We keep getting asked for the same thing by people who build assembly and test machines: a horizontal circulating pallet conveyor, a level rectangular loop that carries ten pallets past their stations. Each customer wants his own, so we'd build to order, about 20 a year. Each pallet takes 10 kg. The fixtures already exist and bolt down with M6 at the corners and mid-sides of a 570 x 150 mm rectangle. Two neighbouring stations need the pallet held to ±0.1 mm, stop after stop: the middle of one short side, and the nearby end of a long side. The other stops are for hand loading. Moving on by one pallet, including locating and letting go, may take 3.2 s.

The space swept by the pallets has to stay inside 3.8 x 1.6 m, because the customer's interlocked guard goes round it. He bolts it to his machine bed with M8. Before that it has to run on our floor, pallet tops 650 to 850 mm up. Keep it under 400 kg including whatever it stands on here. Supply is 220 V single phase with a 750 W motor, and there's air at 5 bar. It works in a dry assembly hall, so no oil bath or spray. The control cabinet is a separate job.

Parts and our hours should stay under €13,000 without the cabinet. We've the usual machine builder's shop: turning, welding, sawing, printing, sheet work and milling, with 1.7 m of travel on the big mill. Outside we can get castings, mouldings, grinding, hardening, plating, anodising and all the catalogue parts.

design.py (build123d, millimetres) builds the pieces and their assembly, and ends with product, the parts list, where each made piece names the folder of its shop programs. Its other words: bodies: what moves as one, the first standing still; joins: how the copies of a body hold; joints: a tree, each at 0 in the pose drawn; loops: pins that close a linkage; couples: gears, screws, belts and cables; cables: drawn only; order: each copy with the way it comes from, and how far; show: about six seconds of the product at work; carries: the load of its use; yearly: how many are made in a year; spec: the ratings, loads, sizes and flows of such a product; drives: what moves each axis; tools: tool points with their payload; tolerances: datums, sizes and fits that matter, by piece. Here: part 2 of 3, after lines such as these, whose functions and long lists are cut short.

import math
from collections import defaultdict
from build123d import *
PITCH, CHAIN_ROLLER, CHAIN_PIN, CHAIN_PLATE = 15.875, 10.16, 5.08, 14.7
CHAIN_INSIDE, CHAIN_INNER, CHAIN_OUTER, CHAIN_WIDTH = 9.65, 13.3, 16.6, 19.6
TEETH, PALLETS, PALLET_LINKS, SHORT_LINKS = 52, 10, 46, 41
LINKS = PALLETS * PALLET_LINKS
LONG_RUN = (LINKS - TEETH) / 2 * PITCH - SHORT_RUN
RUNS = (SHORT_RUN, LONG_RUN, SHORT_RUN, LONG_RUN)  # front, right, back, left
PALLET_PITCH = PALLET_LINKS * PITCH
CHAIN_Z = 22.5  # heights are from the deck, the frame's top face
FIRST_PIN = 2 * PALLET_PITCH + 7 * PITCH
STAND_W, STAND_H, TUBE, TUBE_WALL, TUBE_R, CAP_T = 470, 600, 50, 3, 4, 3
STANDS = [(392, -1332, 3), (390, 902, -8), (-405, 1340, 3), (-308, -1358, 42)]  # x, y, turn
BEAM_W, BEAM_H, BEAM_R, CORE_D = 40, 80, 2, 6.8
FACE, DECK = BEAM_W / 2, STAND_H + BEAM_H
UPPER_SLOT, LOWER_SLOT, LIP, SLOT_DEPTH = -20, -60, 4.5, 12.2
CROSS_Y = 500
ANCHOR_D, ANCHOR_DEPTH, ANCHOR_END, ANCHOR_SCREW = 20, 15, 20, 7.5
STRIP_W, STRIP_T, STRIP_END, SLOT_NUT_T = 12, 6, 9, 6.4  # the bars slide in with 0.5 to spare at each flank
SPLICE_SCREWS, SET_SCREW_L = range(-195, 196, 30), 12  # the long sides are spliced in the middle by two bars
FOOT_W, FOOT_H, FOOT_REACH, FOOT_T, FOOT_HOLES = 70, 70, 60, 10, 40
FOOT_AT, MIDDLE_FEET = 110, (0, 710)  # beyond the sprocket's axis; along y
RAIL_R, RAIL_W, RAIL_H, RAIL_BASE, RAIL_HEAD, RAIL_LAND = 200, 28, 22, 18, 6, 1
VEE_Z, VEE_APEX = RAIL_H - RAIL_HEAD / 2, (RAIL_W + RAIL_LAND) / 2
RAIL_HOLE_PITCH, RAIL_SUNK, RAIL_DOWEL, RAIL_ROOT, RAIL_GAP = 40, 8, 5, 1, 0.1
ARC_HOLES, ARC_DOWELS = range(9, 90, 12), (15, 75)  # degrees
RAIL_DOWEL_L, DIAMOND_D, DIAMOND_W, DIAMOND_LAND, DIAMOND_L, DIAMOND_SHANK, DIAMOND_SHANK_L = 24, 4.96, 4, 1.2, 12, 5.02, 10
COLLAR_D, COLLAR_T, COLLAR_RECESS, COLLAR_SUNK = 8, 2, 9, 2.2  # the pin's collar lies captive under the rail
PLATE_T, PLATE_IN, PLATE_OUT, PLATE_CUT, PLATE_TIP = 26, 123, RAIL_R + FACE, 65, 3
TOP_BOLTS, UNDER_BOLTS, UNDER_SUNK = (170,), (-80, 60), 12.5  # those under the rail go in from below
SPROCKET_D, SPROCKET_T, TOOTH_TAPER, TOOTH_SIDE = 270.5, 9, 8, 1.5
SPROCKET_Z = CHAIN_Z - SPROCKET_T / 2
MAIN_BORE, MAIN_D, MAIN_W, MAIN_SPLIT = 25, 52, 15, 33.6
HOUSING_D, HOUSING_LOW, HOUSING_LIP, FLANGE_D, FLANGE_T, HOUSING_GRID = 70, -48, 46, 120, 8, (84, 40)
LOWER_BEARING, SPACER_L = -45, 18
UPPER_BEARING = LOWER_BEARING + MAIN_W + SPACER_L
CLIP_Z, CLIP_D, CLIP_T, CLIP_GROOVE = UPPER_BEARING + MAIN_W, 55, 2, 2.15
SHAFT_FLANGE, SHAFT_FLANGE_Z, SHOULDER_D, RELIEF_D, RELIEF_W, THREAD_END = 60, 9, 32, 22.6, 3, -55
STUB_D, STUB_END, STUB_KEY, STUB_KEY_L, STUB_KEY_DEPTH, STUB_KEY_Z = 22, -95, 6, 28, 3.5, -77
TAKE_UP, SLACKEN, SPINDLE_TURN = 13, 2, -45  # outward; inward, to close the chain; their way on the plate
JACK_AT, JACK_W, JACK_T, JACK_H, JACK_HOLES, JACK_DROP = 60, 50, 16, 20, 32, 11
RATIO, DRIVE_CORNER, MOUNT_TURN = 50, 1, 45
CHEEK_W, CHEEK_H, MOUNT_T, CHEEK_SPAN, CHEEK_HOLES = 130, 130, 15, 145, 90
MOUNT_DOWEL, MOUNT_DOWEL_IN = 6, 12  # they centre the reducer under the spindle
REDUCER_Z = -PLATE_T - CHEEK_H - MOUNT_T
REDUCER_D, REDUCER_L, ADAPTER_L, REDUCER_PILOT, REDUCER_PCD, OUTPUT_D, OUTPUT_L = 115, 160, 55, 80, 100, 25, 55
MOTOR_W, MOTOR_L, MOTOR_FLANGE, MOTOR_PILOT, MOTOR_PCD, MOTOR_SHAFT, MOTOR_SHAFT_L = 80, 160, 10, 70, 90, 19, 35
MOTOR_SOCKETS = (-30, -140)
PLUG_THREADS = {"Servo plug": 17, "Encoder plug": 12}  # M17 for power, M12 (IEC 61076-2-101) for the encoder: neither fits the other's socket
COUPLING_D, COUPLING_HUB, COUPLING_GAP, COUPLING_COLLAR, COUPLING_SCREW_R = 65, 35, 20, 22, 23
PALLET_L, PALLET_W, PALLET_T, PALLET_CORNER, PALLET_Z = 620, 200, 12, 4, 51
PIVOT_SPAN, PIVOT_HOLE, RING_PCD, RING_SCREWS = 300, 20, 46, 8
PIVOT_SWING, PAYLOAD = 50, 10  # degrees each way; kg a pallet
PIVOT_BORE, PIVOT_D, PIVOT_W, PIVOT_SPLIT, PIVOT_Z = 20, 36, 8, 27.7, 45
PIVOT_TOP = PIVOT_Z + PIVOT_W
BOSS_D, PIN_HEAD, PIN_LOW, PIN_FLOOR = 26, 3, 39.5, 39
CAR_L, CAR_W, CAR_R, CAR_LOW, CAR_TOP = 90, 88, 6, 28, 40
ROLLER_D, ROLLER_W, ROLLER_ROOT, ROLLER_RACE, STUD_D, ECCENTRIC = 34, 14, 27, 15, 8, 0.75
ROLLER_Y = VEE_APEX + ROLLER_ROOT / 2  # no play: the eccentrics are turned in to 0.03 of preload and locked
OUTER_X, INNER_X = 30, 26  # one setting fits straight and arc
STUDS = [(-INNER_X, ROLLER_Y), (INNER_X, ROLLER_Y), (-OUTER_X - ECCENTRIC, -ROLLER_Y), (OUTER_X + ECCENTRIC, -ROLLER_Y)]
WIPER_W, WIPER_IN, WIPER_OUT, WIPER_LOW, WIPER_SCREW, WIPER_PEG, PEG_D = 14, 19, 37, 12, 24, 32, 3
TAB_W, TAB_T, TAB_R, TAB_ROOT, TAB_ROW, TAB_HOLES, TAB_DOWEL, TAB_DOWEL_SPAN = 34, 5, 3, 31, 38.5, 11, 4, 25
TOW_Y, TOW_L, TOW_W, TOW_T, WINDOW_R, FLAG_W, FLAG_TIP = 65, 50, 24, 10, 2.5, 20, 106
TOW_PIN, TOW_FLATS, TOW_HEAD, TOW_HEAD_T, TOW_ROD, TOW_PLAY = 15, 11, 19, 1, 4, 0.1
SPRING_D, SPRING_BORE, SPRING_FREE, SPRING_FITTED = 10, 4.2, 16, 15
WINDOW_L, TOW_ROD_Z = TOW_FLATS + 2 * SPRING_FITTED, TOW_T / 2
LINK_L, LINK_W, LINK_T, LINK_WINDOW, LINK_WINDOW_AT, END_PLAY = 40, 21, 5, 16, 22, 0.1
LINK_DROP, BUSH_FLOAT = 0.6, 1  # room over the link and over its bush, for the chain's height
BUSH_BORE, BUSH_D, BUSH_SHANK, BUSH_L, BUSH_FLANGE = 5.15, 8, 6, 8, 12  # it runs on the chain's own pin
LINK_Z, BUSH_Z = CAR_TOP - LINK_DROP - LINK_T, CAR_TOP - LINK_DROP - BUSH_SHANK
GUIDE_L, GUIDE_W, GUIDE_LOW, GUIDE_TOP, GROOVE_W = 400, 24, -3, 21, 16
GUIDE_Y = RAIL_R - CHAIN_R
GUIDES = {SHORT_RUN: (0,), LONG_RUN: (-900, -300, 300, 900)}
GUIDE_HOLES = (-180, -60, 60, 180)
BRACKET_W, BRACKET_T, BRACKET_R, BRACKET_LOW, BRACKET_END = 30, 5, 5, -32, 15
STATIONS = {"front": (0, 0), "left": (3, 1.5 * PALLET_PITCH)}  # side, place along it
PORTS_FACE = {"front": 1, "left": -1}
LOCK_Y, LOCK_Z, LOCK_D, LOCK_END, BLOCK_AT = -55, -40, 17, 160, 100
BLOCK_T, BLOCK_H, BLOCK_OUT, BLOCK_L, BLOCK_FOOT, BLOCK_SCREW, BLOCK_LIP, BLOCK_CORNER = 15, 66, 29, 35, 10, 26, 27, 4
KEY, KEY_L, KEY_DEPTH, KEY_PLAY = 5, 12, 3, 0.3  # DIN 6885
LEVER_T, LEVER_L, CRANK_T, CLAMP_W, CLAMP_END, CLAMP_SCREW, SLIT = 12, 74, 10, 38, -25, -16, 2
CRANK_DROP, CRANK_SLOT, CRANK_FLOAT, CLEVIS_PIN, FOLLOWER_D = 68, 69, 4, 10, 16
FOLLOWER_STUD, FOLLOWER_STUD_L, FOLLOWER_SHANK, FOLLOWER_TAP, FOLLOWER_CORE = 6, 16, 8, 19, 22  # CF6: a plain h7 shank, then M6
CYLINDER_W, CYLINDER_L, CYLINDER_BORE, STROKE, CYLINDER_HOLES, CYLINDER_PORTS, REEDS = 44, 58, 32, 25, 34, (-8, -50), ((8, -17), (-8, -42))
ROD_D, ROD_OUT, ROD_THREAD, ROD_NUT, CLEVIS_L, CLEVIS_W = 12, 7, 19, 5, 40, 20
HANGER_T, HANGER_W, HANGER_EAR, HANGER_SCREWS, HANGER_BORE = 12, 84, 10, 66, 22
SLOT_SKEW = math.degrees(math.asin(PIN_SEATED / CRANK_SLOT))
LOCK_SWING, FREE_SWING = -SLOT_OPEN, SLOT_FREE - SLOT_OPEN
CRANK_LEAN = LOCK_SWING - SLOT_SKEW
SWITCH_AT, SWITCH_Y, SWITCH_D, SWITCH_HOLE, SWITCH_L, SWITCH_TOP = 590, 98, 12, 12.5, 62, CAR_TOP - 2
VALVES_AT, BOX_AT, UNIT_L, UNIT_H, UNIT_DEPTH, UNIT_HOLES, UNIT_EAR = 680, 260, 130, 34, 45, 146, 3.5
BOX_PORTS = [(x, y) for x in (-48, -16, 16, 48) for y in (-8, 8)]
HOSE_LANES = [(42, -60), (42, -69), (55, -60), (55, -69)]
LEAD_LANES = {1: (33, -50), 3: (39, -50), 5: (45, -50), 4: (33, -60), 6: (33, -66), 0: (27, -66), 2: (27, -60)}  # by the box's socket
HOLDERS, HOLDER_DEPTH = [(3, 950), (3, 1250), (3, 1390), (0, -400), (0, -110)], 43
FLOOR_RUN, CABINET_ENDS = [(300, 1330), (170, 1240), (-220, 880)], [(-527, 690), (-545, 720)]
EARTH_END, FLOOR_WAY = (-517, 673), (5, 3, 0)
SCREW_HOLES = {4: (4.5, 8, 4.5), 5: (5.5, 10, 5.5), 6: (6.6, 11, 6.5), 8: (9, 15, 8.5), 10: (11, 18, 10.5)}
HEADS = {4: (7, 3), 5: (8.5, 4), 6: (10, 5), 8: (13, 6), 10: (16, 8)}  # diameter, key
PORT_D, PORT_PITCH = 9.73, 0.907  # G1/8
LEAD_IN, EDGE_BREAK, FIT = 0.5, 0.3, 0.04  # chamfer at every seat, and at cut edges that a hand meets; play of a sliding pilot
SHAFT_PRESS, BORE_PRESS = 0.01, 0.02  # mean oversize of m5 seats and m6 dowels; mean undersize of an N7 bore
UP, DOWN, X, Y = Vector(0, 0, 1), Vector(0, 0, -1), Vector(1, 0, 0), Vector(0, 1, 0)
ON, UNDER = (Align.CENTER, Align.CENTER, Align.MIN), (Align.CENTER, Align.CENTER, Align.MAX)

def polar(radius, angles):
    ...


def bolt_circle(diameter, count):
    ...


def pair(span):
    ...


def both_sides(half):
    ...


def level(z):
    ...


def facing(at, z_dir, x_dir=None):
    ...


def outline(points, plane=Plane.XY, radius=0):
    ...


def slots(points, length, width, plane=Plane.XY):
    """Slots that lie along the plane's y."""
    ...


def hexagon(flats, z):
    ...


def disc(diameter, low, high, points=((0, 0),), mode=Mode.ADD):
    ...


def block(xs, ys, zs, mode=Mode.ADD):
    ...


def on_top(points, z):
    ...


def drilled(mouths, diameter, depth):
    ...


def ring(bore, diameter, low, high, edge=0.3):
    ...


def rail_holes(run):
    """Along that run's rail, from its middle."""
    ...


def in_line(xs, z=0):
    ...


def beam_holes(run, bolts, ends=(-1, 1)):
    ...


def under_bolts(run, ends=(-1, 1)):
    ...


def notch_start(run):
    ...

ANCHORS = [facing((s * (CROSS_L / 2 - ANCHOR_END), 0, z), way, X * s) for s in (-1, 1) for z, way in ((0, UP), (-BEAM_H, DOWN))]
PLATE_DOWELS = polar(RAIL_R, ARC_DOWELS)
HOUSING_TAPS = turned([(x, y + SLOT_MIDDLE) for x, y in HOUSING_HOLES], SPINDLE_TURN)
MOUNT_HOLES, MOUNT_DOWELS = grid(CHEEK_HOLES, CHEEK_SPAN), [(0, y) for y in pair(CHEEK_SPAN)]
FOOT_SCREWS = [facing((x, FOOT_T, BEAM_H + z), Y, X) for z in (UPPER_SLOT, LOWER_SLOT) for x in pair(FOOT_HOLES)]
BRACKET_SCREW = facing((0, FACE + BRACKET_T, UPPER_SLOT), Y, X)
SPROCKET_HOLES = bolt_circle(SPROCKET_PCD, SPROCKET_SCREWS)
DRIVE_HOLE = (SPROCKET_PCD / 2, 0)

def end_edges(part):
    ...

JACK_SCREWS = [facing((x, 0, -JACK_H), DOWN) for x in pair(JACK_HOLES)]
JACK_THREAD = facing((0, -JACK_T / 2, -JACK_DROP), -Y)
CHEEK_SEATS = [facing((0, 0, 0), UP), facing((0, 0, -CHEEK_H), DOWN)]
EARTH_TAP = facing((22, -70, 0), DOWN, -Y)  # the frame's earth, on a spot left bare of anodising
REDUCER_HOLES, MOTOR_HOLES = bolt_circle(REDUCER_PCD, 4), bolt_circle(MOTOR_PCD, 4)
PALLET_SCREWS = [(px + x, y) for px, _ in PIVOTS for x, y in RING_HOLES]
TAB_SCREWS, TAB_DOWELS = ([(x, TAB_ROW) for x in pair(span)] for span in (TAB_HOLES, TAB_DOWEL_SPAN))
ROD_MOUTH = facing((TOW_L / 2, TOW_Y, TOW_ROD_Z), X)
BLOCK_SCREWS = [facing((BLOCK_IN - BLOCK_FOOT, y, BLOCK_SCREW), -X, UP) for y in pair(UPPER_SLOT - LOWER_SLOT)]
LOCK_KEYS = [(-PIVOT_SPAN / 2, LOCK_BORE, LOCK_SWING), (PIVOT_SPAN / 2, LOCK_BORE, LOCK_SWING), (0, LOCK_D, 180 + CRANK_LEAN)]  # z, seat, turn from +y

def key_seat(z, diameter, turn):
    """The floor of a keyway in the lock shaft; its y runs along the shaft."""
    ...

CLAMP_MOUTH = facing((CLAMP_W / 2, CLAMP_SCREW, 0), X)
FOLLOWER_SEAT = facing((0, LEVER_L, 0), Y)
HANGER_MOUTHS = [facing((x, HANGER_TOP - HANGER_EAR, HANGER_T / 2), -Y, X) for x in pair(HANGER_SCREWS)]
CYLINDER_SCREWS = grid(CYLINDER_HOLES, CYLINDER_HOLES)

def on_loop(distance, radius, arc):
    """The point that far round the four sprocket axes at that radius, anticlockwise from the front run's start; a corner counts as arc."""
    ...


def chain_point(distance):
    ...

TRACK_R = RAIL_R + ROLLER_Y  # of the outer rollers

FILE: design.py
def carriage_pose(distance):
    """Pivot and heading of a carriage whose outer rollers have run that far."""
    rear, front = (on_loop(distance + x, TRACK_R, TRACK_R * math.pi / 2) for x in (-OUTER_X, OUTER_X))
    heading = (front - rear) / abs(front - rear)
    return (front + rear) / 2 + 1j * heading * ROLLER_Y, heading


def tow_point(pivot, heading):
    return pivot + 1j * heading * TOW_Y


def pallet_pose(number, travel=0):
    """Chain pin, driven carriage, pallet and trailing carriage after that much chain travel."""
    distance = FIRST_PIN + number * PALLET_PITCH + travel
    pin = chain_point(distance)
    distance = (distance - LINK_L) * (sum(RUNS) + 2 * math.pi * TRACK_R) / (LINKS * PITCH)
    for _ in range(24):  # the drag link reaches from the tow plate to the pin
        lead = carriage_pose(distance)
        link = (pin - tow_point(*lead)) / lead[1]
        distance += link.real - math.sqrt(max(LINK_L ** 2 - link.imag ** 2, 0))
    for _ in range(16):  # the pallet keeps the pivots apart
        trail = carriage_pose(distance)
        distance -= PIVOT_SPAN - abs(lead[0] - trail[0])
    return pin, lead, ((lead[0] + trail[0]) / 2, lead[0] - trail[0]), trail


def bearing_of(heading):
    return math.degrees(math.atan2(heading.imag, heading.real))


def laid(point, heading=1, z=DECK):
    return Location((point.real, point.imag, z), bearing_of(heading))


# ---------------------------------------------------------------- bought parts
def chain_link(inside, outside, post, post_l, bore=0):
    with BuildPart() as link:
        with BuildSketch():
            SlotCenterToCenter(PITCH, CHAIN_PLATE)
            with Locations((0, -14), (0, 14)):  # waist
                Circle(8, mode=Mode.SUBTRACT)
        extrude(amount=outside / 2, both=True)
        Box(3 * PITCH, PITCH, inside, mode=Mode.SUBTRACT)
        with Locations(*[(x, 0) for x in pair(PITCH)]):
            Cylinder(post / 2, post_l)
            if bore:
                Hole(bore / 2)
    return link.solid()


def make_roller_chain():
    outer = chain_link(CHAIN_INNER + 0.1, CHAIN_OUTER, CHAIN_PIN, CHAIN_WIDTH)
    inner = chain_link(CHAIN_INSIDE, CHAIN_INNER, CHAIN_ROLLER, CHAIN_INSIDE, CHAIN_PIN + 2 * FIT)
    with BuildPart() as towing:  # an outer link whose rear pin is the extended one
        add(outer)
        disc(CHAIN_PIN, -CHAIN_WIDTH, CHAIN_WIDTH, [(-PITCH / 2, 0)], Mode.SUBTRACT)
    links = [(outer, inner)[k % 2] if k % PALLET_LINKS else towing.solid() for k in range(LINKS)]
    pins = [chain_point(FIRST_PIN + k * PITCH) for k in range(LINKS + 1)]
    return Part(Compound([link.moved(laid((p + q) / 2, q - p, 0)) for link, p, q in zip(links, pins, pins[1:])]).wrapped)


CHAIN_TOP = CHAIN_Z + CHAIN_OUTER / 2
CHAIN_GRIP = BUSH_Z + BUSH_L + BUSH_FLOAT - CHAIN_TOP


def make_extended_pin():
    """Every 46th pin of the chain: the upper outer plate ends on z = 0, and a groove takes a DIN 6799 clip."""
    with BuildPart() as pin:
        disc(CHAIN_PIN, -(CHAIN_OUTER + CHAIN_WIDTH) / 2, CHAIN_GRIP)
        disc(4, CHAIN_GRIP, CHAIN_GRIP + 1)
        disc(CHAIN_PIN, CHAIN_GRIP + 0.75, CHAIN_GRIP + 2.5)
        chamfer(pin.faces().sort_by(Axis.Z)[-1].edges(), LEAD_IN)
    return pin.part


def make_tow_spring():
    """Drawn 0.2 into each of its seats."""
    return ring(SPRING_BORE, SPRING_D, *pair(SPRING_FITTED + 0.4), edge=0)


def make_cap_screw(size, length):
    head, key = HEADS[size]
    with BuildPart() as screw:
        disc(head, 0, size)
        disc(size, -length, 0)
        chamfer(end_edges(screw), size / 10)
        extrude(hexagon(key, size), amount=-0.55 * size, mode=Mode.SUBTRACT)
    return screw.part


def make_button_screw():
    with BuildPart() as screw:
        with BuildSketch(Plane.XZ):
            with BuildLine():
                Polyline((2.1, 3.3), (0, 3.3), (0, -16), (3, -16), (3, 0), (5.25, 0), (5.25, 0.5))
                RadiusArc((5.25, 0.5), (2.1, 3.3), -6)
            make_face()
        revolve(axis=Axis.Z)
        extrude(hexagon(4, 3.3), amount=-2, mode=Mode.SUBTRACT)
    return screw.part


def make_set_screw():
    with BuildPart() as screw:
        disc(6, -SET_SCREW_L, 0)
        chamfer(screw.faces().sort_by(Axis.Z)[0].edges(), 0.6)
        extrude(hexagon(3, 0), amount=-3, mode=Mode.SUBTRACT)
    return screw.part


JACK_BOLT_L = 60


def make_jack_bolt():
    with BuildPart() as bolt:
        extrude(hexagon(13, 0), amount=5.3)
        disc(8, -JACK_BOLT_L, 0)
        chamfer(bolt.faces().sort_by(Axis.Z)[0].edges(), 0.6)
    return bolt.part


def make_nut(size, flats, height, flange=0):
    with BuildPart() as nut:
        extrude(hexagon(flats, 0), amount=height)
        if flange:
            disc(flange, 0, 1.5)
        Hole(size / 2)
    return nut.part


def make_slot_nut(size):
    """Its shoulders bear under the slot's lips on z = 0."""
    half = [(4.35, -SLOT_NUT_T), (6.75, -4), (6.75, 0), (3.9, 0), (3.9, 1.2)]
    with BuildPart() as nut:
        extrude(outline(both_sides(half), Plane.YZ), amount=10, both=True)
        Hole(size / 2)
    return nut.part


ANCHOR_HEAD = facing((-4.5, 0, -ANCHOR_SCREW), -X, UP)


def make_profile_connector():
    with BuildPart() as anchor:
        disc(ANCHOR_D - FIT, -ANCHOR_DEPTH, 0)
        drilled([ANCHOR_HEAD], SCREW_HOLES[5][0], ANCHOR_D)
        drilled([ANCHOR_HEAD * Pos(0, 0, ANCHOR_D)], 9, ANCHOR_D)
    return anchor.part


def make_dowel(diameter, length):
    with BuildPart() as dowel:
        disc(diameter + SHAFT_PRESS, 0, length)
        chamfer(end_edges(dowel), diameter / 10)
    return dowel.part


def make_diamond_pin():
    """The shank is pressed in up to the collar on z = 0; the head bears only on its two lands, along x."""
    with BuildPart() as pin:
        disc(DIAMOND_D, 0, COLLAR_T + DIAMOND_L)
        chamfer(pin.faces().sort_by(Axis.Z)[-1].edges(), LEAD_IN)
        land = math.sqrt(DIAMOND_D ** 2 - DIAMOND_LAND ** 2) / 2
        tip = land * DIAMOND_W / (DIAMOND_W - DIAMOND_LAND)
        extrude(outline([(tip, 0), (0, DIAMOND_W / 2), (-tip, 0), (0, -DIAMOND_W / 2)]), amount=COLLAR_T + DIAMOND_L, mode=Mode.INTERSECT)
        disc(COLLAR_D, 0, COLLAR_T)
        disc(DIAMOND_SHANK, -DIAMOND_SHANK_L, 0)  # p6
        chamfer(pin.faces().sort_by(Axis.Z)[0].edges(), LEAD_IN)
    return pin.part


def make_key(width, length):
    with BuildPart() as key:
        extrude(slots([(0, 0)], length, width), amount=width)
    return key.part


def make_circlip():
    with BuildPart() as clip:
        disc(CLIP_D, 0, CLIP_T)
        disc(HOUSING_LIP, 0, CLIP_T, mode=Mode.SUBTRACT)
        block(pair(12), (0, CLIP_D), (0, CLIP_T), Mode.SUBTRACT)
    return clip.part


def make_shaft_nut():
    with BuildPart() as nut:
        revolve(outline([(MAIN_BORE / 2, 0), (16, 0), (19, -1.7), (19, -7), (MAIN_BORE / 2, -7)], Plane.XZ), Axis.Z)
        with PolarLocations(19, 4):
            Box(4, 5, 14, mode=Mode.SUBTRACT)
    return nut.part


def make_v_roller():
    flank = (ROLLER_D - ROLLER_ROOT) / 2
    half = [(ROLLER_D / 2, flank), (ROLLER_D / 2, ROLLER_W / 2), (ROLLER_RACE / 2 + FIT, ROLLER_W / 2)]
    with BuildPart() as roller:
        revolve(outline([(ROLLER_ROOT / 2, 0)] + half + [(r, -z) for r, z in reversed(half)], Plane.XZ), Axis.Z)
    return roller.part


STUD_TOP = CAR_TOP + 9.5


def make_roller_stud(offset):
    with BuildPart() as stud:
        disc(ROLLER_RACE, VEE_Z - ROLLER_W / 2, CAR_LOW)
        extrude(hexagon(12, VEE_Z - ROLLER_W / 2), amount=-4)
        disc(STUD_D, CAR_LOW, STUD_TOP, [(offset, 0)])
    return stud.part


FELT_W, FELT_H, FELT_IN = 10, 8, 12


def make_wiper_case():
    with BuildPart() as case:
        block(pair(WIPER_W), (WIPER_IN, WIPER_OUT), (WIPER_LOW, CAR_LOW))
        disc(PEG_D - 0.1, CAR_LOW, CAR_LOW + 3, [(0, WIPER_PEG)])
        drilled([Pos(0, WIPER_SCREW, CAR_LOW)], 4, 12)
    return case.part


def make_wiper_felt():
    notch = VEE_APEX - FELT_IN
    half = [(FELT_IN, notch), (FELT_IN, FELT_H / 2), (WIPER_IN, FELT_H / 2)]
    side = [(VEE_APEX, 0)] + half + [(y, -z) for y, z in reversed(half)]
    with BuildPart() as felt:
        extrude(outline([(y, VEE_Z + z) for y, z in side], Plane.YZ), amount=FELT_W / 2, both=True)
    return felt.part


def make_cam_follower():
    return ring(8 + 2 * FIT, FOLLOWER_D, 1, 12)


def make_follower_stud():
    with BuildPart() as stud:
        disc(FOLLOWER_STUD, -FOLLOWER_STUD_L, 0)
        disc(11, 0, 0.9)
        disc(8, 0, 12)
        extrude(hexagon(3, 12), amount=-3, mode=Mode.SUBTRACT)
    return stud.part


def sectors(inner, start, width, count):
    with BuildSketch() as sketch:
        with PolarLocations(0, count, start):
            Polygon((0, 0), *polar(COUPLING_D, pair(width)), align=None)
        Circle(COUPLING_D / 2, mode=Mode.INTERSECT)
        Circle(inner / 2, mode=Mode.SUBTRACT)
    return sketch.sketch


HUB_END, HUB_EAR = COUPLING_GAP / 2 + COUPLING_HUB, 9
HUB_SCREW = facing((-COUPLING_SCREW_R, -HUB_EAR, HUB_END - COUPLING_COLLAR / 2), -Y)
OUTPUT_KEY, OUTPUT_KEY_TOP, STUB_KEY_TOP = 8, OUTPUT_D / 2 + 3, STUB_D / 2 + STUB_KEY - STUB_KEY_DEPTH


def make_coupling_hub(bore, key, key_top, jaws_at):
    """The coupling's middle is the origin. The slit collar grips with 90 N m, more than an index asks; the key shares only the peaks."""
    with BuildPart() as hub:
        disc(COUPLING_D, COUPLING_GAP / 2, HUB_END)
        extrude(level(COUPLING_GAP / 2) * sectors(38, jaws_at, 28, 4), amount=2 - COUPLING_GAP)
        Hole(bore / 2)
        block((0, key_top + KEY_PLAY), pair(key), (0, COUPLING_D), Mode.SUBTRACT)
        collar = HUB_END - COUPLING_COLLAR
        block((-COUPLING_D, 0), pair(SLIT), (collar, HUB_END), Mode.SUBTRACT)
        block((-COUPLING_D, 0), pair(COUPLING_D), (collar - SLIT, collar), Mode.SUBTRACT)
        drilled([HUB_SCREW], 8, COUPLING_D)
        drilled([HUB_SCREW], SCREW_HOLES[8][0], HUB_EAR)
        drilled([HUB_SCREW * Pos(0, 0, COUPLING_D)], SCREW_HOLES[8][1], COUPLING_D)
    return hub.part


def make_coupling_spider():
    with BuildPart() as spider:
        extrude(sectors(32, 22.5, 17, 8), amount=7.5, both=True)
        Cylinder(18.5, 15)
        Hole(15)
    return spider.part


def make_reducer_case():
    """The output face lies on z = 0."""
    with BuildPart() as case:
        disc(REDUCER_D, ADAPTER_L - REDUCER_L, 0)
        chamfer(end_edges(case), 2)
        disc(REDUCER_PILOT - FIT, 0, 4)
        with BuildSketch(level(-REDUCER_L)):
            RectangleRounded(90, 90, 8)
        extrude(amount=ADAPTER_L)
        disc(40, 5.9 - REDUCER_L, 4, mode=Mode.SUBTRACT)
        Hole(15)
        disc(MOTOR_PILOT, -REDUCER_L, 4 - REDUCER_L, mode=Mode.SUBTRACT)
        disc(10, -18, 0, REDUCER_HOLES, Mode.SUBTRACT)
        disc(6, -REDUCER_L, 14 - REDUCER_L, MOTOR_HOLES, Mode.SUBTRACT)
    return case.part


def make_reducer_output():
    with BuildPart() as output:
        disc(40 - 2 * FIT, -REDUCER_L / 2, 5)
        disc(OUTPUT_D, 0, OUTPUT_L)
        chamfer(output.faces().sort_by(Axis.Z)[-1].edges(), 1)
        extrude(slots([(0, OUTPUT_L - 23)], 40, OUTPUT_KEY, Plane.YZ), amount=OUTPUT_KEY_TOP)
    return output.part


def make_reducer_input():
    """The motor's face lies on z = 0."""
    with BuildPart() as sun:
        disc(40 - 2 * FIT, 6, REDUCER_L / 2 - 0.5)
        disc(MOTOR_SHAFT, 0, MOTOR_SHAFT_L + 2, mode=Mode.SUBTRACT)
        block((0, 12 + KEY_PLAY), pair(6), (0, MOTOR_SHAFT_L + 2), Mode.SUBTRACT)
    return sun.part


SERVO_SOCKETS = [facing((MOTOR_W / 2, 0, z), X) for z in MOTOR_SOCKETS]


def make_servo_stator():
    with BuildPart() as case:
        block(pair(MOTOR_W), pair(MOTOR_W), (-MOTOR_L, 0))
        chamfer(case.edges().filter_by(Axis.Z), 4)
        chamfer(case.faces().sort_by(Axis.Z)[0].edges(), 2)
        disc(20, -MOTOR_L, -MOTOR_FLANGE, bolt_circle(MOTOR_PCD + 6, 4), Mode.SUBTRACT)  # room for the flange screws
        disc(SCREW_HOLES[6][0], -MOTOR_FLANGE, 0, MOTOR_HOLES, Mode.SUBTRACT)
        disc(MOTOR_PILOT - FIT, 0, 3)
        disc(41, -105, -25, mode=Mode.SUBTRACT)
        disc(MOTOR_SHAFT + 2 * FIT, -125, 3, mode=Mode.SUBTRACT)
        for socket, size in zip(SERVO_SOCKETS, PLUG_THREADS.values()):  # power and encoder sockets
            with Locations(socket):
                Cylinder(size / 2, 10, align=ON)
    return case.part


def make_servo_rotor():
    with BuildPart() as rotor:
        disc(MOTOR_SHAFT, -124, MOTOR_SHAFT_L)
        chamfer(end_edges(rotor), 1)
        disc(40, -104.9, -25.1)
        extrude(slots([(0, 20)], 25, 6, Plane.YZ), amount=12)
    return rotor.part


SERVO_PLUG_L, SENSOR_PLUG_L, PLUG_NUT_WALL = 40, 28, 2.5


def make_servo_plug(size):
    with BuildPart() as plug:
        disc(size + 2 * PLUG_NUT_WALL, 0, 16)
        disc(size + 1, 0, SERVO_PLUG_L)
        chamfer(plug.faces().sort_by(Axis.Z)[-1].edges(), 3)
        disc(size, 0, 10, mode=Mode.SUBTRACT)
    return plug.part


LUG_T, LUG_L, LUG_R = 1, 22, 3


def make_earth_lug():
    with BuildPart() as lug:
        disc(12, 0, LUG_T)
        block((0, LUG_L - 8), pair(5), (0, LUG_T))
        with Locations(facing((LUG_L, 0, LUG_R), X)):
            Cylinder(LUG_R - 0.2, 10, align=UNDER)
        Hole(3.2)
    return lug.part


def make_sensor_plug():
    with BuildPart() as plug:
        disc(8, -6, 0)
        disc(10, 0, SENSOR_PLUG_L)
        chamfer(plug.faces().sort_by(Axis.Z)[-1].edges(), 2)
    return plug.part


PORT_MOUTHS = [facing((CYLINDER_W / 2, 0, z), X, DOWN) for z in CYLINDER_PORTS]
ELBOWS = [mouth * Rot(0, 0, turn) for mouth, turn in zip(PORT_MOUTHS, (-30, 0))]
REED_D, REED_Y = 4, 1.5 - CYLINDER_W / 2


def make_cylinder_body():
    """The front face lies on z = 0, and the rod points to +z."""
    with BuildPart() as body:
        with BuildSketch():
            RectangleRounded(CYLINDER_W, CYLINDER_W, 4)
        extrude(amount=-CYLINDER_L)
        disc(CYLINDER_BORE, -24 - STROKE, -12, mode=Mode.SUBTRACT)
        disc(ROD_D + 2 * FIT, -12, 0, mode=Mode.SUBTRACT)
        disc(6, -15, 0, CYLINDER_SCREWS, Mode.SUBTRACT)
        disc(REED_D, -CYLINDER_L, 0, [(x, y) for x, _ in REEDS for y in (-REED_Y, REED_Y)], Mode.SUBTRACT)
        drilled(PORT_MOUTHS, PORT_D, 5.5)
        drilled([facing((CYLINDER_W / 2, 0, z), X) for z in (-11.3, -49.5)], 3, 10)  # air ways to both ends of the bore
    return body.part


def make_cylinder_rod():
    with BuildPart() as rod:
        disc(CYLINDER_BORE - 2 * FIT, -24 - STROKE, -12 - STROKE)
        disc(ROD_D, -12 - STROKE, ROD_OUT)
        disc(10, ROD_OUT, ROD_OUT + ROD_THREAD)
    return rod.part


def make_reed_switch():
    with BuildPart() as switch:
        Cylinder(REED_D / 2, 22)
        block(pair(2.4), (-3.5, 0), pair(22))
    return switch.part


ELBOW_H, ELBOW_REACH = 12, 20


def make_flow_control():
    with BuildPart() as elbow:
        disc(PORT_D, -5, 0)
        extrude(hexagon(13, 0), amount=5)
        disc(12, 5, 20)
        disc(7, 20, 27)  # throttle screw
        with Locations(facing((0, 0, ELBOW_H), X)):
            Cylinder(5.5, ELBOW_REACH, align=ON)
            Cylinder(3, ELBOW_REACH, align=ON, mode=Mode.SUBTRACT)
        disc(4, -5, ELBOW_H, mode=Mode.SUBTRACT)
    return elbow.part


def make_rod_clevis():
    with BuildPart() as clevis:
        block(pair(CLEVIS_W), pair(CLEVIS_W), (14, CLEVIS_L + 12))
        chamfer(clevis.edges().filter_by(Axis.X).group_by(Axis.Z)[-1], 5)
        disc(18, 0, 14)
        block(pair(CRANK_T + 0.3), pair(CLEVIS_W), (CLEVIS_L / 2, 2 * CLEVIS_L), Mode.SUBTRACT)
        disc(10, 0, CLEVIS_L / 2, mode=Mode.SUBTRACT)
        drilled([facing((CLEVIS_W / 2, 0, CLEVIS_L), X)], CLEVIS_PIN, CLEVIS_W)
    return clevis.part


def make_clevis_pin():
    with BuildPart() as pin:
        disc(14, 0, 2)
        disc(CLEVIS_PIN - FIT, -CLEVIS_W - 0.1, 0)
        disc(8, -CLEVIS_W - 2, 0)
        disc(CLEVIS_PIN - FIT, -CLEVIS_W - 3.5, -CLEVIS_W - 1.15)
        chamfer(end_edges(pin), LEAD_IN)
    return pin.part


def make_e_clip(groove, outside, thick):
    with BuildPart() as clip:
        disc(outside, 0, thick)
        Hole(groove / 2)
        block((0, outside), pair(0.82 * groove), (0, thick), Mode.SUBTRACT)
    return clip.part


def make_home_switch():
    with BuildPart() as switch:
        disc(SWITCH_D, -SWITCH_L, 0)
        chamfer(end_edges(switch), LEAD_IN)
    return switch.part


UNIT_SCREWS = [facing((x, FACE + UNIT_EAR, LOWER_SLOT), Y, X) for x in pair(UNIT_HOLES)]
BOX_DEPTH = 26
BOX_SOCKETS = [facing((x, FACE + BOX_DEPTH, LOWER_SLOT + z), Y) for x, z in BOX_PORTS]
VALVE_OUTLETS = [facing((UNIT_L / 2, y, z), X) for y, z in HOSE_LANES]


def unit_base(depth):
    """A case with two ears on the beam's inner face."""
    heights = [LOWER_SLOT + z for z in pair(UNIT_H)]
    block(pair(UNIT_L), (FACE, FACE + depth), heights)
    block(pair(UNIT_HOLES + 16), (FACE, FACE + UNIT_EAR), heights)
    drilled(UNIT_SCREWS, SCREW_HOLES[6][0], UNIT_EAR)


def make_junction_box():
    with BuildPart() as box:
        unit_base(BOX_DEPTH)
        drilled(BOX_SOCKETS, 8, 8)
        with Locations(facing((0, FACE + BOX_DEPTH, LOWER_SLOT), Y)):  # 12-pole connector for the cabinet's cable
            Cylinder(8, 14, align=ON)
            Cylinder(6, 14, align=ON, mode=Mode.SUBTRACT)
    return box.part


def make_valve_island():
    with BuildPart() as island:
        unit_base(UNIT_DEPTH)
        for z in pair(UNIT_H / 2):  # the two valves with their coils
            block(pair(UNIT_L - 30), (FACE + UNIT_DEPTH, FACE + UNIT_DEPTH + 20), (LOWER_SLOT + z - 7.5, LOWER_SLOT + z + 7.5))
        drilled(VALVE_OUTLETS, 6, 14)
        drilled([facing((-UNIT_L / 4, FACE + UNIT_DEPTH / 2, LOWER_SLOT - UNIT_H / 2), DOWN)], 8, 16)  # air inlet, 8 mm tube
    return island.part


HOLDER_SCREW = facing((16, FACE + UNIT_EAR, LOWER_SLOT), Y, X)


def make_cable_holder():
    with BuildPart() as holder:
        block(pair(10), (FACE, FACE + HOLDER_DEPTH), (LOWER_SLOT - 17, LOWER_SLOT + 17))
        fillet(holder.edges().filter_by(Axis.X).group_by(Axis.Y)[-1], 4)
        block(pair(10), (FACE + UNIT_EAR, FACE + HOLDER_DEPTH - 3), (LOWER_SLOT - 14, LOWER_SLOT + 14), Mode.SUBTRACT)
        block((0, 24), (FACE, FACE + UNIT_EAR), (LOWER_SLOT - 9, LOWER_SLOT + 9))
        drilled([HOLDER_SCREW], SCREW_HOLES[6][0], UNIT_EAR)
    return holder.part


# ---------------------------------------------------------------- where every copy goes, in the order of assembly
PLACES, BODIES, ROLLING = defaultdict(list), defaultdict(list, frame=[]), {}
JOINS, JOINTS, COUPLES, LOOPS, DRIVES, TOOLS = [], [], [], [], [], []
SIDES = [Rot(0, 0, 90 * k) * Pos(0, -RUNS[k - 1] / 2 - RAIL_R, DECK) for k in range(4)]  # x along the travel, y inward
CORNERS = [side * Pos(run / 2, RAIL_R) * Rot(0, 0, -90) for side, run in zip(SIDES, RUNS)]  # each follows its side
CORNER_PLATES, TENSIONED = ("Tension plate", "Drive plate", "Tension plate", "Idler plate"), (0, 2)
SLOT_NUTS, DRIVE_SPROCKET = [[] for _ in SIDES], f"Sprocket-{DRIVE_CORNER + 1}"


def put(piece, place, body="frame"):
    """Places a copy on a body and gives its name."""
    PLACES[piece].append(place)
    BODIES[body].append(f"{piece}-{len(PLACES[piece])}")
    return BODIES[body][-1]


def put_all(piece, base, places, body="frame"):
    return [put(piece, base * place, body) for place in places]


def point(place, *xyz):
    return [round(v, 4) for v in (place * Pos(*xyz)).position]


def way(place, direction=UP):
    return [round(v, 8) for v in (place * Pos(direction)).position - place.position]


def step(copies, place=Pos(), direction=UP, travel=60, **more):
    return {"put": [copies] if isinstance(copies, str) else copies, "from": way(place, direction), "travel": travel, **more}


def dogleg(copy, place, *corners):
    """A step whose way, from its place outward, has several corners."""
    return {"put": [copy], "path": [way(place, corner) for corner in corners]}


def group(name, first, steps):
    return {"group": name, "steps": [{"put": [first] if isinstance(first, str) else first}, *steps]}


def hinge(name, on, place, moves=None, **more):
    JOINTS.append({"name": name, "type": "hinge", "on": on, "moves": moves or name, "at": point(place), "axis": way(place), **more})


def slot_screw(piece, side, head, grip, size=6):
    """A screw through that much metal into a nut in the beam's slot, which runs along the head's x, or into a corner plate's edge."""
    x, _, z = (SIDES[side].inverse() * head).position
    if z < -PLATE_T or abs(x) < notch_start(RUNS[side]):
        SLOT_NUTS[side].append(put(f"Slot nut M{size}", head * Pos(0, 0, -grip - LIP)))
    return put(piece, head)


def fit_stand(number, x, y, turn):
    base = Location((x, y, 0), turn)
    reach = (STAND_W - TUBE) / 2
    low, high = (put_all("Stand rail", base, [Rot(0, 0, 90 * k) * Pos(0, -reach, z) for k in range(4)]) for z in (TUBE / 2, STAND_H - TUBE / 2))
    legs, caps = (put_all(piece, base, [Rot(0, 0, 90 * k) * Pos(-reach, -reach, z) for k in range(4)]) for piece, z in (("Stand leg", 0), ("Stand cap", STAND_H - CAP_T)))
    JOINS.extend([other, legs[k], "weld"] for k in range(4) for other in (low[k], low[k - 1], high[k], high[k - 1], caps[k]))  # MIG all round, ground flush on top
    return [group(f"stand {number}", legs, [step(c, travel=STAND_H + TUBE) for c in (low[::2], low[1::2], high[::2], high[1::2], caps)]), step(f"@stand {number}", travel=STAND_H + TUBE)]


def fit_cross_members():
    steps = []
    for y in (-CROSS_Y, CROSS_Y):
        base = facing((0, y + BEAM_H / 2, DECK + LOWER_SLOT), Y, X)
        steps.append(step(put("Cross member", base), travel=120))
        for anchor in (base * a for a in ANCHORS):
            head = anchor * ANCHOR_HEAD
            screw = slot_screw("Screw M5x35", 1 if anchor.position.X > 0 else 3, head, ANCHOR_END - ANCHOR_HEAD.position.X, 5)
            steps += [step(put("Profile connector", anchor), anchor, travel=30), dogleg(screw, anchor, -X * 40, (UP - X) * 40)]
    return steps


def fit_corner_plates(carriages):
    """The plates lie loose until the track is closed; then they are drawn up to the straights' ends and tightened."""
    plates = [put(piece, corner) for piece, corner in zip(CORNER_PLATES, CORNERS)]
    above, below = [], []
    for k, (side, run) in enumerate(zip(SIDES, RUNS)):
        above += put_all("Screw M6x70", side, in_line(beam_holes(run, TOP_BOLTS), -SCREW_HOLES[6][2]))
        below += put_all("Screw M6x55", side, [mouth * Pos(0, 0, -UNDER_SUNK) for mouth in under_bolts(run)])
        SLOT_NUTS[k] += put_all("Slot nut M6", side, [facing((x, 0, SLOT_DEPTH - BEAM_H - SLOT_NUT_T), DOWN, X) for x in beam_holes(run, TOP_BOLTS)])
    return [step(plates), *fit_track(carriages, plates), step(above, travel=100), step(below, direction=DOWN, travel=80)]


def fit_feet(k):
    corner = RUNS[k] / 2 + FOOT_AT
    middle = [y * way(SIDES[k], X)[1] for y in MIDDLE_FEET] if k % 2 else []
    feet, screws, sunk = [], [], SCREW_HOLES[6][2]
    for x in (-corner, corner, *middle):
        base = SIDES[k] * Location((x, -FACE, -BEAM_H), 180)
        feet.append(put("Foot bracket", base))
        screws += [slot_screw("Screw M6x14", k, base * mouth * Pos(0, 0, -sunk), FOOT_T - sunk) for mouth in FOOT_SCREWS]
    return [step(feet, SIDES[k], -Y, 300), step(screws, SIDES[k], -Y)]


def fit_beam(k):
    side = SIDES[k]
    inserts = [put("Long nut strip" if k % 2 else "Short nut strip", side * Pos(0, 0, -LIP)), *SLOT_NUTS[k]]
    steps = [step(inserts, side, X, RUNS[k] + 2 * PLATE_OUT)]
    if k % 2:
        faces = [side * facing((0, 0, -BEAM_H), DOWN, X), side * facing((0, FACE, LOWER_SLOT), Y, X)]
        inserts += [put("Splice bar", face * Pos(0, 0, -LIP)) for face in faces]
        screws = [step(put_all("Set screw", face, in_line(SPLICE_SCREWS, SET_SCREW_L - SLOT_DEPTH)), face) for face in faces]
        steps = [step(put("Downstream beam", side), side, X), *steps, *screws]
    return [group(f"beam {k + 1}", put("Upstream beam" if k % 2 else "Short beam", side), steps), step(f"@beam {k + 1}", travel=120)]


def fit_tab(tab_copy, place, body, plate):
    """A notch, thrust or tow plate, on its two dowels and two screws."""
    dowels = put_all("Dowel 4x12", place, on_top(TAB_DOWELS, TAB_T - 12), body)
    JOINS.extend([dowel, plate, "press"] for dowel in dowels)
    return [step(dowels), step(tab_copy), step(put_all("Screw M5x16", place, on_top(TAB_SCREWS, TAB_T), body))]

def fit_carriage(body, base, pallet, lock_plate):
    plate, steps = put("Carriage plate", base, body), []
    rollers = [("Concentric stud", Pos(x, ROLLER_Y)) for x in (-INNER_X, INNER_X)]
    rollers += [("Eccentric stud", Location((x, -ROLLER_Y, 0), 180 * (x < 0))) for x in (-OUTER_X, OUTER_X)]
    for n, (stud, place) in enumerate(rollers, 1):
        wheel = base * place * Pos(0, 0, VEE_Z)
        steps.append(step([put(stud, base * place, body), put("V roller", wheel, f"{body} roller {n}")], direction=DOWN))
        hinge(f"{body} roller {n}", body, wheel)
        ROLLING[f"{body} roller {n}"] = -math.copysign(1, place.position.Y)
    steps.append(step(put_all("Flange nut", base, on_top(STUDS, CAR_TOP), body)))
    for place in (base, base * Rot(0, 0, 180)):
        steps.append(step([put("Wiper case", place, body), put("Wiper felt", place, body)], direction=DOWN))
        steps.append(step(put("Screw M4x16", place * Pos(0, WIPER_SCREW, CAR_TOP - SCREW_HOLES[4][2]), body)))
    outer_edge = base * Location((0, 0, CAR_TOP), 180)
    steps += fit_tab(put(lock_plate, outer_edge, body), outer_edge, body, plate)
    rings = base * Pos(0, 0, PIVOT_Z)
    steps += [step(put("Pivot hub", base * pallet[1], pallet[0])),
              step([put("Pivot inner ring", rings, body), put("Pivot outer ring", rings, pallet[0])]),
              step(put("Pivot pin", base, body)),
              step(put("Screw M6x20", base * Pos(0, 0, PIVOT_TOP + PIN_HEAD - SCREW_HOLES[6][2]), body))]
    return group(body, plate, steps)


def span_halves(number, travel):
    distance = FIRST_PIN + number * PALLET_PITCH + travel
    chord, half = chain_point(distance) - chain_point(distance - PALLET_PITCH), PALLET_PITCH / 2 + END_PLAY
    fold = complex(abs(chord) / 2, math.sqrt(half ** 2 - abs(chord) ** 2 / 4))
    return chord / abs(chord) * fold.conjugate(), chord / abs(chord) * fold


TRAIN_BODIES = ("chain span", "bush", "drag link", "driven carriage", "pallet", "trailing carriage")
TRAIN_HINGES = {"chain span": (-90, 90), "bush": (-90, 90), "drag link": (-90, 90), "tow pin": (-60, 14),
                "front pivot": pair(2 * PIVOT_SWING), "rear pivot": pair(2 * PIVOT_SWING)}


def train_angles(number, travel):
    """The angles that rail and sprockets give to one pallet's hinges, from the chain to its trailing carriage."""
    pin, lead, pallet, trail = pallet_pose(number, travel)
    behind = span_halves(number, travel) if number else (1j, 1j)  # the first pin runs straight
    headings = [*behind, span_halves(number + 1, travel)[0], pin - tow_point(*lead), lead[1], pallet[1], trail[1]]
    hinges = list(zip(TRAIN_HINGES, headings, headings[1:]))
    return {f"{name} {number + 1}": bearing_of(b / a) for name, a, b in (hinges if number else hinges[1:])}


def link_train(number, bodies, extended):
    pin, lead, _, trail = pallet_pose(number)
    drawn, pivot_z = train_angles(number, 0), PIVOT_Z + PIVOT_W / 2
    centres = [(pin - span_halves(number, 0)[1], CHAIN_Z), *[(pin, LINK_Z + LINK_T / 2)] * 2, (tow_point(*lead), CAR_TOP), (lead[0], pivot_z), (trail[0], pivot_z)]
    hinges = [(f"{name} {number + 1}", on, laid(at, z=DECK + z), moves, swing)
              for (name, swing), on, moves, (at, z) in zip(TRAIN_HINGES.items(), [f"bush {number}", *bodies], bodies, centres)]
    if not number:
        JOINTS.append({"name": "index", "type": "slide", "on": "frame", "moves": bodies[0], "at": point(laid(pin), 0, 0, CHAIN_Z), "axis": [0, 1, 0],
                       "range": [y - pin.imag for y in pair(LONG_RUN)]})
        COUPLES.append({"follows": "index", "drive": "drive", "ratio": TEETH * PITCH / 360, "between": [extended, DRIVE_SPROCKET], "belt": "Roller chain-1"})
        del hinges[0]
    for name, on, place, moves, swing in hinges:
        hinge(name, on, place, moves, range=[a - drawn[name] for a in swing], limp=True)


def fit_train(number):
    """Gives a pallet's carriages, its chain pin, the steps that couple them and those that lay the pallet on."""
    pin, lead, middle, trail = pallet_pose(number)
    span, bush, link, front, pallet, rear = bodies = [f"{name} {number + 1}" for name in TRAIN_BODIES]
    carriages = [(laid(*pose), fit_carriage(body, laid(*pose), (pallet, Rot(0, 0, bearing_of(middle[1] / pose[1]))), lock_plate))
                 for body, pose, lock_plate in ((front, lead, "Notch plate"), (rear, trail, "Thrust plate"))]
    at_chain, at_tow = (laid(at, pin - tow_point(*lead), DECK + z) for at, z in ((pin, CHAIN_TOP), (tow_point(*lead), LINK_Z)))
    extended, top, deck = put("Extended pin", at_chain, span), laid(*middle, DECK + PALLET_Z), laid(*lead, DECK + CAR_TOP)
    tow, rod = put("Tow plate" if number else "Home tow plate", deck, front), put("Tow rod", deck * ROD_MOUTH * Pos(0, 0, -TOW_L), front)
    JOINS.append([rod, tow, "press"])
    springs = put_all("Tow spring", deck, [facing((x, TOW_Y, TOW_ROD_Z), X) for x in pair(TOW_FLATS + SPRING_FITTED)], front)
    coupling = [group(link, put("Tow pin", deck * Pos(0, TOW_Y), front), [step(put("Drag link", at_tow, link)), step(tow), step(springs), step(rod, deck, X)]),
                *fit_tab("@" + link, deck, front, BODIES[front][0]),
                step(put("Drive bush", at_chain * Pos(0, 0, BUSH_Z - CHAIN_TOP), bush)),
                step(put("E clip 4", at_chain * Location((0, 0, CHAIN_GRIP), -90), span), at_tow, Y, 20)]
    plate = put("Pallet", top, pallet)
    covering = [step(plate), step(put_all("Screw M4x16", top, on_top(PALLET_SCREWS, PALLET_T - SCREW_HOLES[4][2]), pallet))]
    link_train(number, bodies, extended)
    TOOLS.append({"on": plate, "at": point(top, 0, 0, PALLET_T), "payload_kg": PAYLOAD})
    return carriages, extended, coupling, covering


def rail_screws(base, holes):
    return put_all("Screw M6x25", base, on_top(holes, RAIL_H - RAIL_SUNK))


def place_of(copy):
    piece, _, number = copy.rpartition("-")
    return PLACES[piece][int(number) - 1]


def riders(carriages, base, length):
    """The carriages on a straight of that length, by their place along it."""
    found = [((base.inverse() * at).position, unit) for at, unit in carriages]
    return sorted(((at.X, unit) for at, unit in found if abs(at.Y) < 1 and abs(at.X) < length / 2), key=lambda rider: rider[0])


def roll_on(carriages, base, length):
    return [s for x, unit in riders(carriages, base, length) for s in (unit, step("@" + unit["group"], base, X, length / 2 + PLATE_OUT + CAR_L - x))]


def fit_track(carriages, plates):
    """The carriages are rolled onto each rail from its open end; the short rails close the loop.
    Only the arcs are dowelled: a V gauge clamped across each joint lines a straight up with them while it is screwed down."""
    long_rails, arcs, short_rails = [], [], []
    for k, (side, corner, run) in enumerate(zip(SIDES, CORNERS, RUNS)):
        rail, screws = put("Long rail" if k % 2 else "Short rail", side), rail_screws(side, [(x, 0) for x in rail_holes(run)])
        if k % 2:
            long_rails += [step(rail), step(screws), *roll_on(carriages, side, run)]
        else:
            short_rails += [group(f"loaded {rail}", rail, roll_on(carriages, side, run)), step(f"@loaded {rail}")]
            for x, unit in riders(carriages, side, run):  # a carriage is rolled aside for the screws under it
                covered = [c for c in screws if abs((side.inverse() * place_of(c)).position.X - x) < CAR_L / 2 + 10]
                aside = way(side, X * -math.copysign(1.5 * CAR_L, x))
                short_rails.append(step(covered, aside={c: aside for s in unit["steps"] for c in s["put"]}))
                screws = [c for c in screws if c not in covered]
            short_rails.append(step(screws))
        round_at, diamond_at = PLATE_DOWELS[::-1] if k in TENSIONED else PLATE_DOWELS
        dowel = put("Dowel 5x24", corner * Pos(*round_at, -RAIL_DOWEL_L / 2))
        diamond = put("Diamond pin", corner * Location((*diamond_at, -COLLAR_SUNK), sum(ARC_DOWELS) / 2))  # lands square to the line between the two
        JOINS.extend([pin, plates[k], "press"] for pin in (dowel, diamond))
        arcs += [step(diamond), step(put("Corner rail", corner)), step(dowel), step(rail_screws(corner, polar(RAIL_R, ARC_HOLES)))]
        for at, unit in carriages:
            x, y, _ = (corner.inverse() * at).position
            if x > 0 and y > 0:
                open_end = 110 if k % 2 else -20
                turn = {"at": point(corner), "axis": [0, 0, 1], "angle": open_end - bearing_of(complex(x, y))}
                arcs += [unit, step("@" + unit["group"], turn=turn)]
    return long_rails + arcs + short_rails


def fit_bearing(size, place, body, shaft, housing=None):
    """Without a housing to press it into, the outer ring is a push fit between a lip and a circlip."""
    outer, inner = put(f"Bearing {size} outer ring", place), put(f"Bearing {size} inner ring", place, body)
    JOINS.extend([race, holder, "press"] for race, holder in ((outer, housing), (inner, shaft)) if holder)
    return [outer, inner]


def fit_spindle(k):
    body = "drive" if k == DRIVE_CORNER else f"idler {k + 1}"
    centre = Pos(CORNERS[k].position) * Rot(0, 0, 180 * (k > DRIVE_CORNER))
    base = CORNERS[k] * Rot(0, 0, SPINDLE_TURN)  # y points to the corner
    housing, shaft = put("Bearing housing", base), put("Drive shaft" if k == DRIVE_CORNER else "Idler shaft", centre, body)
    spacers, shaft_in = base * Pos(0, 0, LOWER_BEARING + MAIN_W), [step(shaft, travel=120)]
    if k == DRIVE_CORNER:
        dowel = put("Dowel 8x14", centre * Pos(*DRIVE_HOLE, SHAFT_FLANGE_Z), body)
        JOINS.append([dowel, shaft, "press"])
        shaft_in = [group(f"dowelled {shaft}", shaft, [step(dowel)]), step(f"@dowelled {shaft}", travel=120)]
    steps = [group(f"spindle {k + 1}", housing, [
                 step(fit_bearing(6205, base * Pos(0, 0, LOWER_BEARING), body, shaft)),
                 step([put("Outer spacer", spacers), put("Inner spacer", spacers, body)]),
                 step(fit_bearing(6205, base * Pos(0, 0, UPPER_BEARING), body, shaft)),
                 step(put("Circlip", base * Pos(0, 0, CLIP_Z))),
                 *shaft_in,
                 step(put("Shaft nut", base * Pos(0, 0, LOWER_BEARING), body), direction=DOWN)]),
             step(f"@spindle {k + 1}", travel=170),
             step(put_all("Screw M8x25", CORNERS[k], on_top(HOUSING_TAPS, FLANGE_T))),
             step(sprocket := put("Sprocket", centre * Pos(0, 0, CHAIN_Z), body)),
             step(put_all("Button screw", centre, on_top(SPROCKET_HOLES, SPROCKET_Z + SPROCKET_T), body))]
    hinge(body, "frame", centre * Pos(0, 0, UPPER_BEARING))
    if k != DRIVE_CORNER:
        COUPLES.append({"follows": body, "drive": "drive", "between": [sprocket, DRIVE_SPROCKET], "belt": "Roller chain-1"})
    if k in TENSIONED:
        jack = base * Pos(0, -JACK_AT, -PLATE_T)
        head = base * facing((0, -(HOUSING_D - FIT) / 2 - JACK_BOLT_L, -PLATE_T - JACK_DROP), -Y)
        steps += [group(f"jack {k + 1}", put("Jack block", jack), [step(put("Jam nut", jack * JACK_THREAD), head), step(put("Jack bolt", head), head)]),
                  step(f"@jack {k + 1}", direction=DOWN, travel=25), step(put_all("Screw M6x35", jack, JACK_SCREWS), direction=DOWN, travel=40)]
    return steps


MOUNT = Pos(CORNERS[DRIVE_CORNER].position) * Rot(0, 0, MOUNT_TURN)
MOTOR = MOUNT * Location((0, 0, REDUCER_Z - REDUCER_L), -90)


def fit_cheeks():
    steps = []
    for base in (MOUNT * Pos(0, y, -PLATE_T) for y in pair(CHEEK_SPAN)):
        cheek, dowels = put("Mount cheek", base), put_all("Dowel 6x20", base, [mouth * Pos(0, 0, -MOUNT_DOWEL_IN) for mouth in CHEEK_SEATS])
        JOINS.extend([dowel, cheek, "press"] for dowel in dowels)
        steps += [group(f"dowelled {cheek}", cheek, [step(dowel, mouth) for dowel, mouth in zip(dowels, CHEEK_SEATS)]), step(f"@dowelled {cheek}", direction=DOWN)]
    return steps + [step(put_all("Screw M6x30", MOUNT, on_top(MOUNT_HOLES, -SCREW_HOLES[6][2])))]


def fit_drive():
    shaft, flange = place_of("Drive shaft-1"), MOUNT * Pos(0, 0, REDUCER_Z)
    upper = shaft * Pos(0, 0, STUB_END - COUPLING_GAP / 2)
    quarter = Rot(0, 0, 90)  # a jaw further round, both clamp screws face an opening between the cheeks
    lower = upper * quarter * Rot(180, 0, 0)
    key = put("Key 6x28", shaft * facing((STUB_D / 2 - STUB_KEY_DEPTH, 0, STUB_KEY_Z), X, Y), "drive")
    coupling = [put("Coupling upper hub", upper, "drive"), put("Coupling spider", upper, "drive"), put("Coupling lower hub", lower, "drive")]
    clamps = [step(put("Screw M8x25", hub * HUB_SCREW, "drive"), hub * HUB_SCREW, travel=160) for hub in (upper, lower)]  # 35 N m
    reducer = [put("Reducer case", flange), put("Reducer output", shaft * quarter * Pos(0, 0, REDUCER_Z), "drive"), put("Reducer input", MOTOR, "rotor")]
    motor = [put("Servo stator", MOTOR), put("Servo rotor", MOTOR, "rotor")]
    JOINS.extend([[coupling[0], "Drive shaft-1", "clamp"], [coupling[2], reducer[1], "clamp"]])
    hinge("rotor", "frame", MOTOR)
    COUPLES.append({"follows": "rotor", "drive": "drive", "ratio": RATIO, "between": [reducer[2], reducer[1]], "unit": True})
    # Rated: 2.39 N m x 50 x 0.93; peak is the reducer's. A loaded index asks 63 N m at 42 rpm; the drive's torque limit is set to the rated figure.
    DRIVES.append({"joint": "drive", "by": motor, "rated": 110, "peak": 230, "speed": 3000 / RATIO * 6, "brake": False})
    return [step(key, shaft, X, 20), step(coupling, direction=DOWN, travel=130),
            group("gearhead", reducer, [step(put("Mount plate", flange), travel=80), step(put_all("Screw M10x30", flange, on_top(REDUCER_HOLES, MOUNT_T))),
                                        step(motor, direction=DOWN),
                                        step(put_all("Screw M6x20", MOTOR, [facing((x, y, -MOTOR_FLANGE), DOWN) for x, y in MOTOR_HOLES]), direction=DOWN, travel=180)]),
            step("@gearhead", direction=DOWN),
            step(put_all("Screw M6x25", flange, [facing((x, y, 0), DOWN) for x, y in MOUNT_HOLES]), direction=DOWN), *clamps]


def fit_guides(k):
    side, steps = SIDES[k], []
    for x in GUIDES[RUNS[k]]:
        guide, places = put("Chain guide", side * Pos(x, GUIDE_Y)), [side * Pos(x + hole, 0) for hole in GUIDE_HOLES]
        screws = [put("Screw M5x16", at * facing((0, GUIDE_Y, GUIDE_LOW - BRACKET_T), DOWN)) for at in places]
        nuts = [put("Guide nut", at * Pos(0, GUIDE_Y, GUIDE_LOW)) for at in places]
        steps += [group(f"mounted {guide}", guide, [step(nuts), step([put("Guide bracket", at) for at in places], direction=DOWN), step(screws, direction=DOWN)]),
                  step(f"@mounted {guide}", side, Y, 100),
                  step([slot_screw("Screw M6x16", k, at * BRACKET_SCREW, BRACKET_T) for at in places], side, Y, 100)]
    return steps


def cylinder_place(k, x):
    return SIDES[k] * facing((x, HANGER_T / 2, LOCK_Z - CRANK_DROP), -Y, X)


def barrel_place(name):
    return cylinder_place(*STATIONS[name]) * Rot(0, 0, 90 - 90 * PORTS_FACE[name])


def fit_lock_shaft(name, k, x):
    body = f"{name} lock"
    axis = SIDES[k] * facing((x, LOCK_Y, LOCK_Z), X, Y)
    shaft, arms, blocks, screws = put("Lock shaft", axis, body), [], [], []
    for z, diameter, turn in LOCK_KEYS:
        place = axis * Location((0, 0, z), turn) * Rot(0, 180 * bool(z), 0)  # the clamp screws face outward
        keyway = axis * key_seat(z, diameter, turn)
        arm = put("Lock lever" if z else "Lock crank", place, body)
        JOINS.append([arm, shaft, "clamp"])
        arms.append([step(put("Key 5x12", keyway, body), keyway), step(arm, axis, DOWN if z < 0 else UP, LOCK_END + 20),
                     step(put("Screw M5x35", place * CLAMP_MOUTH, body), place, X)])
        if z:
            top, roller = place * FOLLOWER_SEAT, f"{body} follower {len(arms)}"
            arms[-1].append(step([put("Follower stud", top, body), put("Cam follower", top, roller)], top))
            hinge(roller, body, top * Pos(0, 0, 6))
    for end in (DOWN, UP):
        place = axis * facing(end * BLOCK_AT, end, X)
        housing = put("Lock block", place)
        blocks += [step(fit_bearing(6002, place, body, shaft, housing), place, travel=80), step(housing, place, travel=80)]
        screws += [slot_screw("Screw M6x20", k, place * mouth, BLOCK_FOOT) for mouth in BLOCK_SCREWS]
    hinge(body, "frame", axis, range=[-FREE_SWING, 0])
    return [group(body, shaft, arms[2] + blocks + arms[0] + arms[1]), step("@" + body, SIDES[k], -Y, 300), step(screws, SIDES[k], -Y, 100)]


def fit_cylinder(name, k, x):
    body, base = f"{name} cylinder", cylinder_place(k, x)
    cylinder = [put("Cylinder body", barrel_place(name)), put("Cylinder rod", base, body)]
    reeds = put_all("Reed switch", base, [Pos(u, REED_Y, z) for u, z in REEDS])
    clevis = base * Pos(0, 0, ROD_OUT + ROD_NUT)
    pin = clevis * facing((CLEVIS_W / 2, 0, CLEVIS_L), X, Y)
    JOINTS.append({"name": body, "type": "slide", "on": "frame", "moves": body, "at": point(base), "axis": way(base), "range": [0, STROKE]})
    LOOPS.append({"between": [f"{name} lock", body], "type": "slot", "at": point(clevis, 0, 0, CLEVIS_L), "axis": way(pin),
                  "along": way(SIDES[k] * Rot(CRANK_LEAN + SLOT_SKEW, 0, 0), DOWN)})
    DRIVES.append({"joint": body, "by": cylinder, "rated": 345, "peak": 400, "speed": 125})  # pull and push at 5 bar, before the seals' friction
    return [group(body, cylinder + reeds, [
                step(put_all("Flow control", barrel_place(name), ELBOWS), barrel_place(name), X),
                step(put("Rod nut", base * Pos(0, 0, ROD_OUT), body), base),
                step(put("Cylinder hanger", base), base),
                step(put_all("Screw M6x25", base, on_top(CYLINDER_SCREWS, HANGER_T)), base),
                step(put("Rod clevis", clevis, body), base)]),
            step("@" + body, direction=DOWN),
            step([slot_screw("Screw M6x20", k, base * mouth, HANGER_EAR) for mouth in HANGER_MOUTHS], direction=DOWN),
            step(put("Clevis pin", pin, body), pin, travel=40),
            step(put("E clip 8", pin * Pos(0, 0, -CLEVIS_W - 1.1), body), pin, -X, 30)]


def fit_controls():
    bracket = SIDES[3] * Pos(SWITCH_AT, 0)
    steps = [group("home switch", put("Switch bracket", bracket), [
        step(put("Home switch", bracket * Pos(0, SWITCH_Y, SWITCH_TOP))),
        step(put("Switch nut", bracket * Pos(0, SWITCH_Y, GUIDE_LOW))),
        step(put("Switch nut", bracket * facing((0, SWITCH_Y, GUIDE_LOW - BRACKET_T), DOWN)), direction=DOWN)]),
        step("@home switch", bracket, Y, 120), step(slot_screw("Screw M6x16", 3, bracket * BRACKET_SCREW, BRACKET_T), bracket, Y, 30)]
    units = [("Valve island", 3, VALVES_AT, UNIT_SCREWS), ("Junction box", 0, BOX_AT, UNIT_SCREWS)]
    for piece, k, x, mouths in units + [("Cable holder", k, x, [HOLDER_SCREW]) for k, x in HOLDERS]:
        base = SIDES[k] * Pos(x, 0)
        steps += [step(put(piece, base), base, Y), step([slot_screw("Screw M6x14", k, base * mouth, UNIT_EAR) for mouth in mouths], base, Y)]
    box = place_of("Junction box-1")
    return steps + [step(put_all("Sensor plug", box, [BOX_SOCKETS[port] for port in sorted(LEAD_LANES)]), box, Y, 20)]


def fit_supply():
    earth = MOUNT * Pos(0, 0, REDUCER_Z) * EARTH_TAP
    return [step(put("Earth lug", earth), earth, travel=30), step(put("Screw M6x14", earth * Pos(0, 0, LUG_T)), earth, travel=30),
            step([put(plug, MOTOR * socket) for plug, socket in zip(PLUG_THREADS, SERVO_SOCKETS)], MOTOR, X, 20),
            step([put(plug, end) for plug, end in zip(PLUG_THREADS, FLOOR_PLUGS)] + [put("Earth lug", facing((*EARTH_END, 0), UP, FLOOR_WAY))], travel=30)]


FLOOR_PLUGS = [facing((x, y, size / 2 + PLUG_NUT_WALL), FLOOR_WAY) for (x, y), size in zip(CABINET_ENDS, PLUG_THREADS.values())]
TRAINS = [fit_train(number) for number in range(PALLETS)]
ON_THE_BEAMS = [
    *fit_controls(), *fit_cross_members(), *fit_corner_plates([carriage for train in TRAINS for carriage in train[0]]), *fit_cheeks(),
    *[s for k in range(4) for s in fit_feet(k) + fit_guides(k)],
    *[s for k in range(4) for s in fit_spindle(k)],
    *fit_drive(),
    {"put": [put("Roller chain", Pos(0, 0, DECK + CHAIN_Z))] + [train[1] for train in TRAINS], "in_place": "wound"},
    *[s for train in TRAINS for s in train[2]],
    *[s for name, station in STATIONS.items() for s in fit_lock_shaft(name, *station) + fit_cylinder(name, *station)],
    *[s for train in TRAINS for s in train[3]],
    *fit_supply()]
ORDER = [*[s for n, stand in enumerate(STANDS, 1) for s in fit_stand(n, *stand)], *[s for k in range(4) for s in fit_beam(k)], *ON_THE_BEAMS]
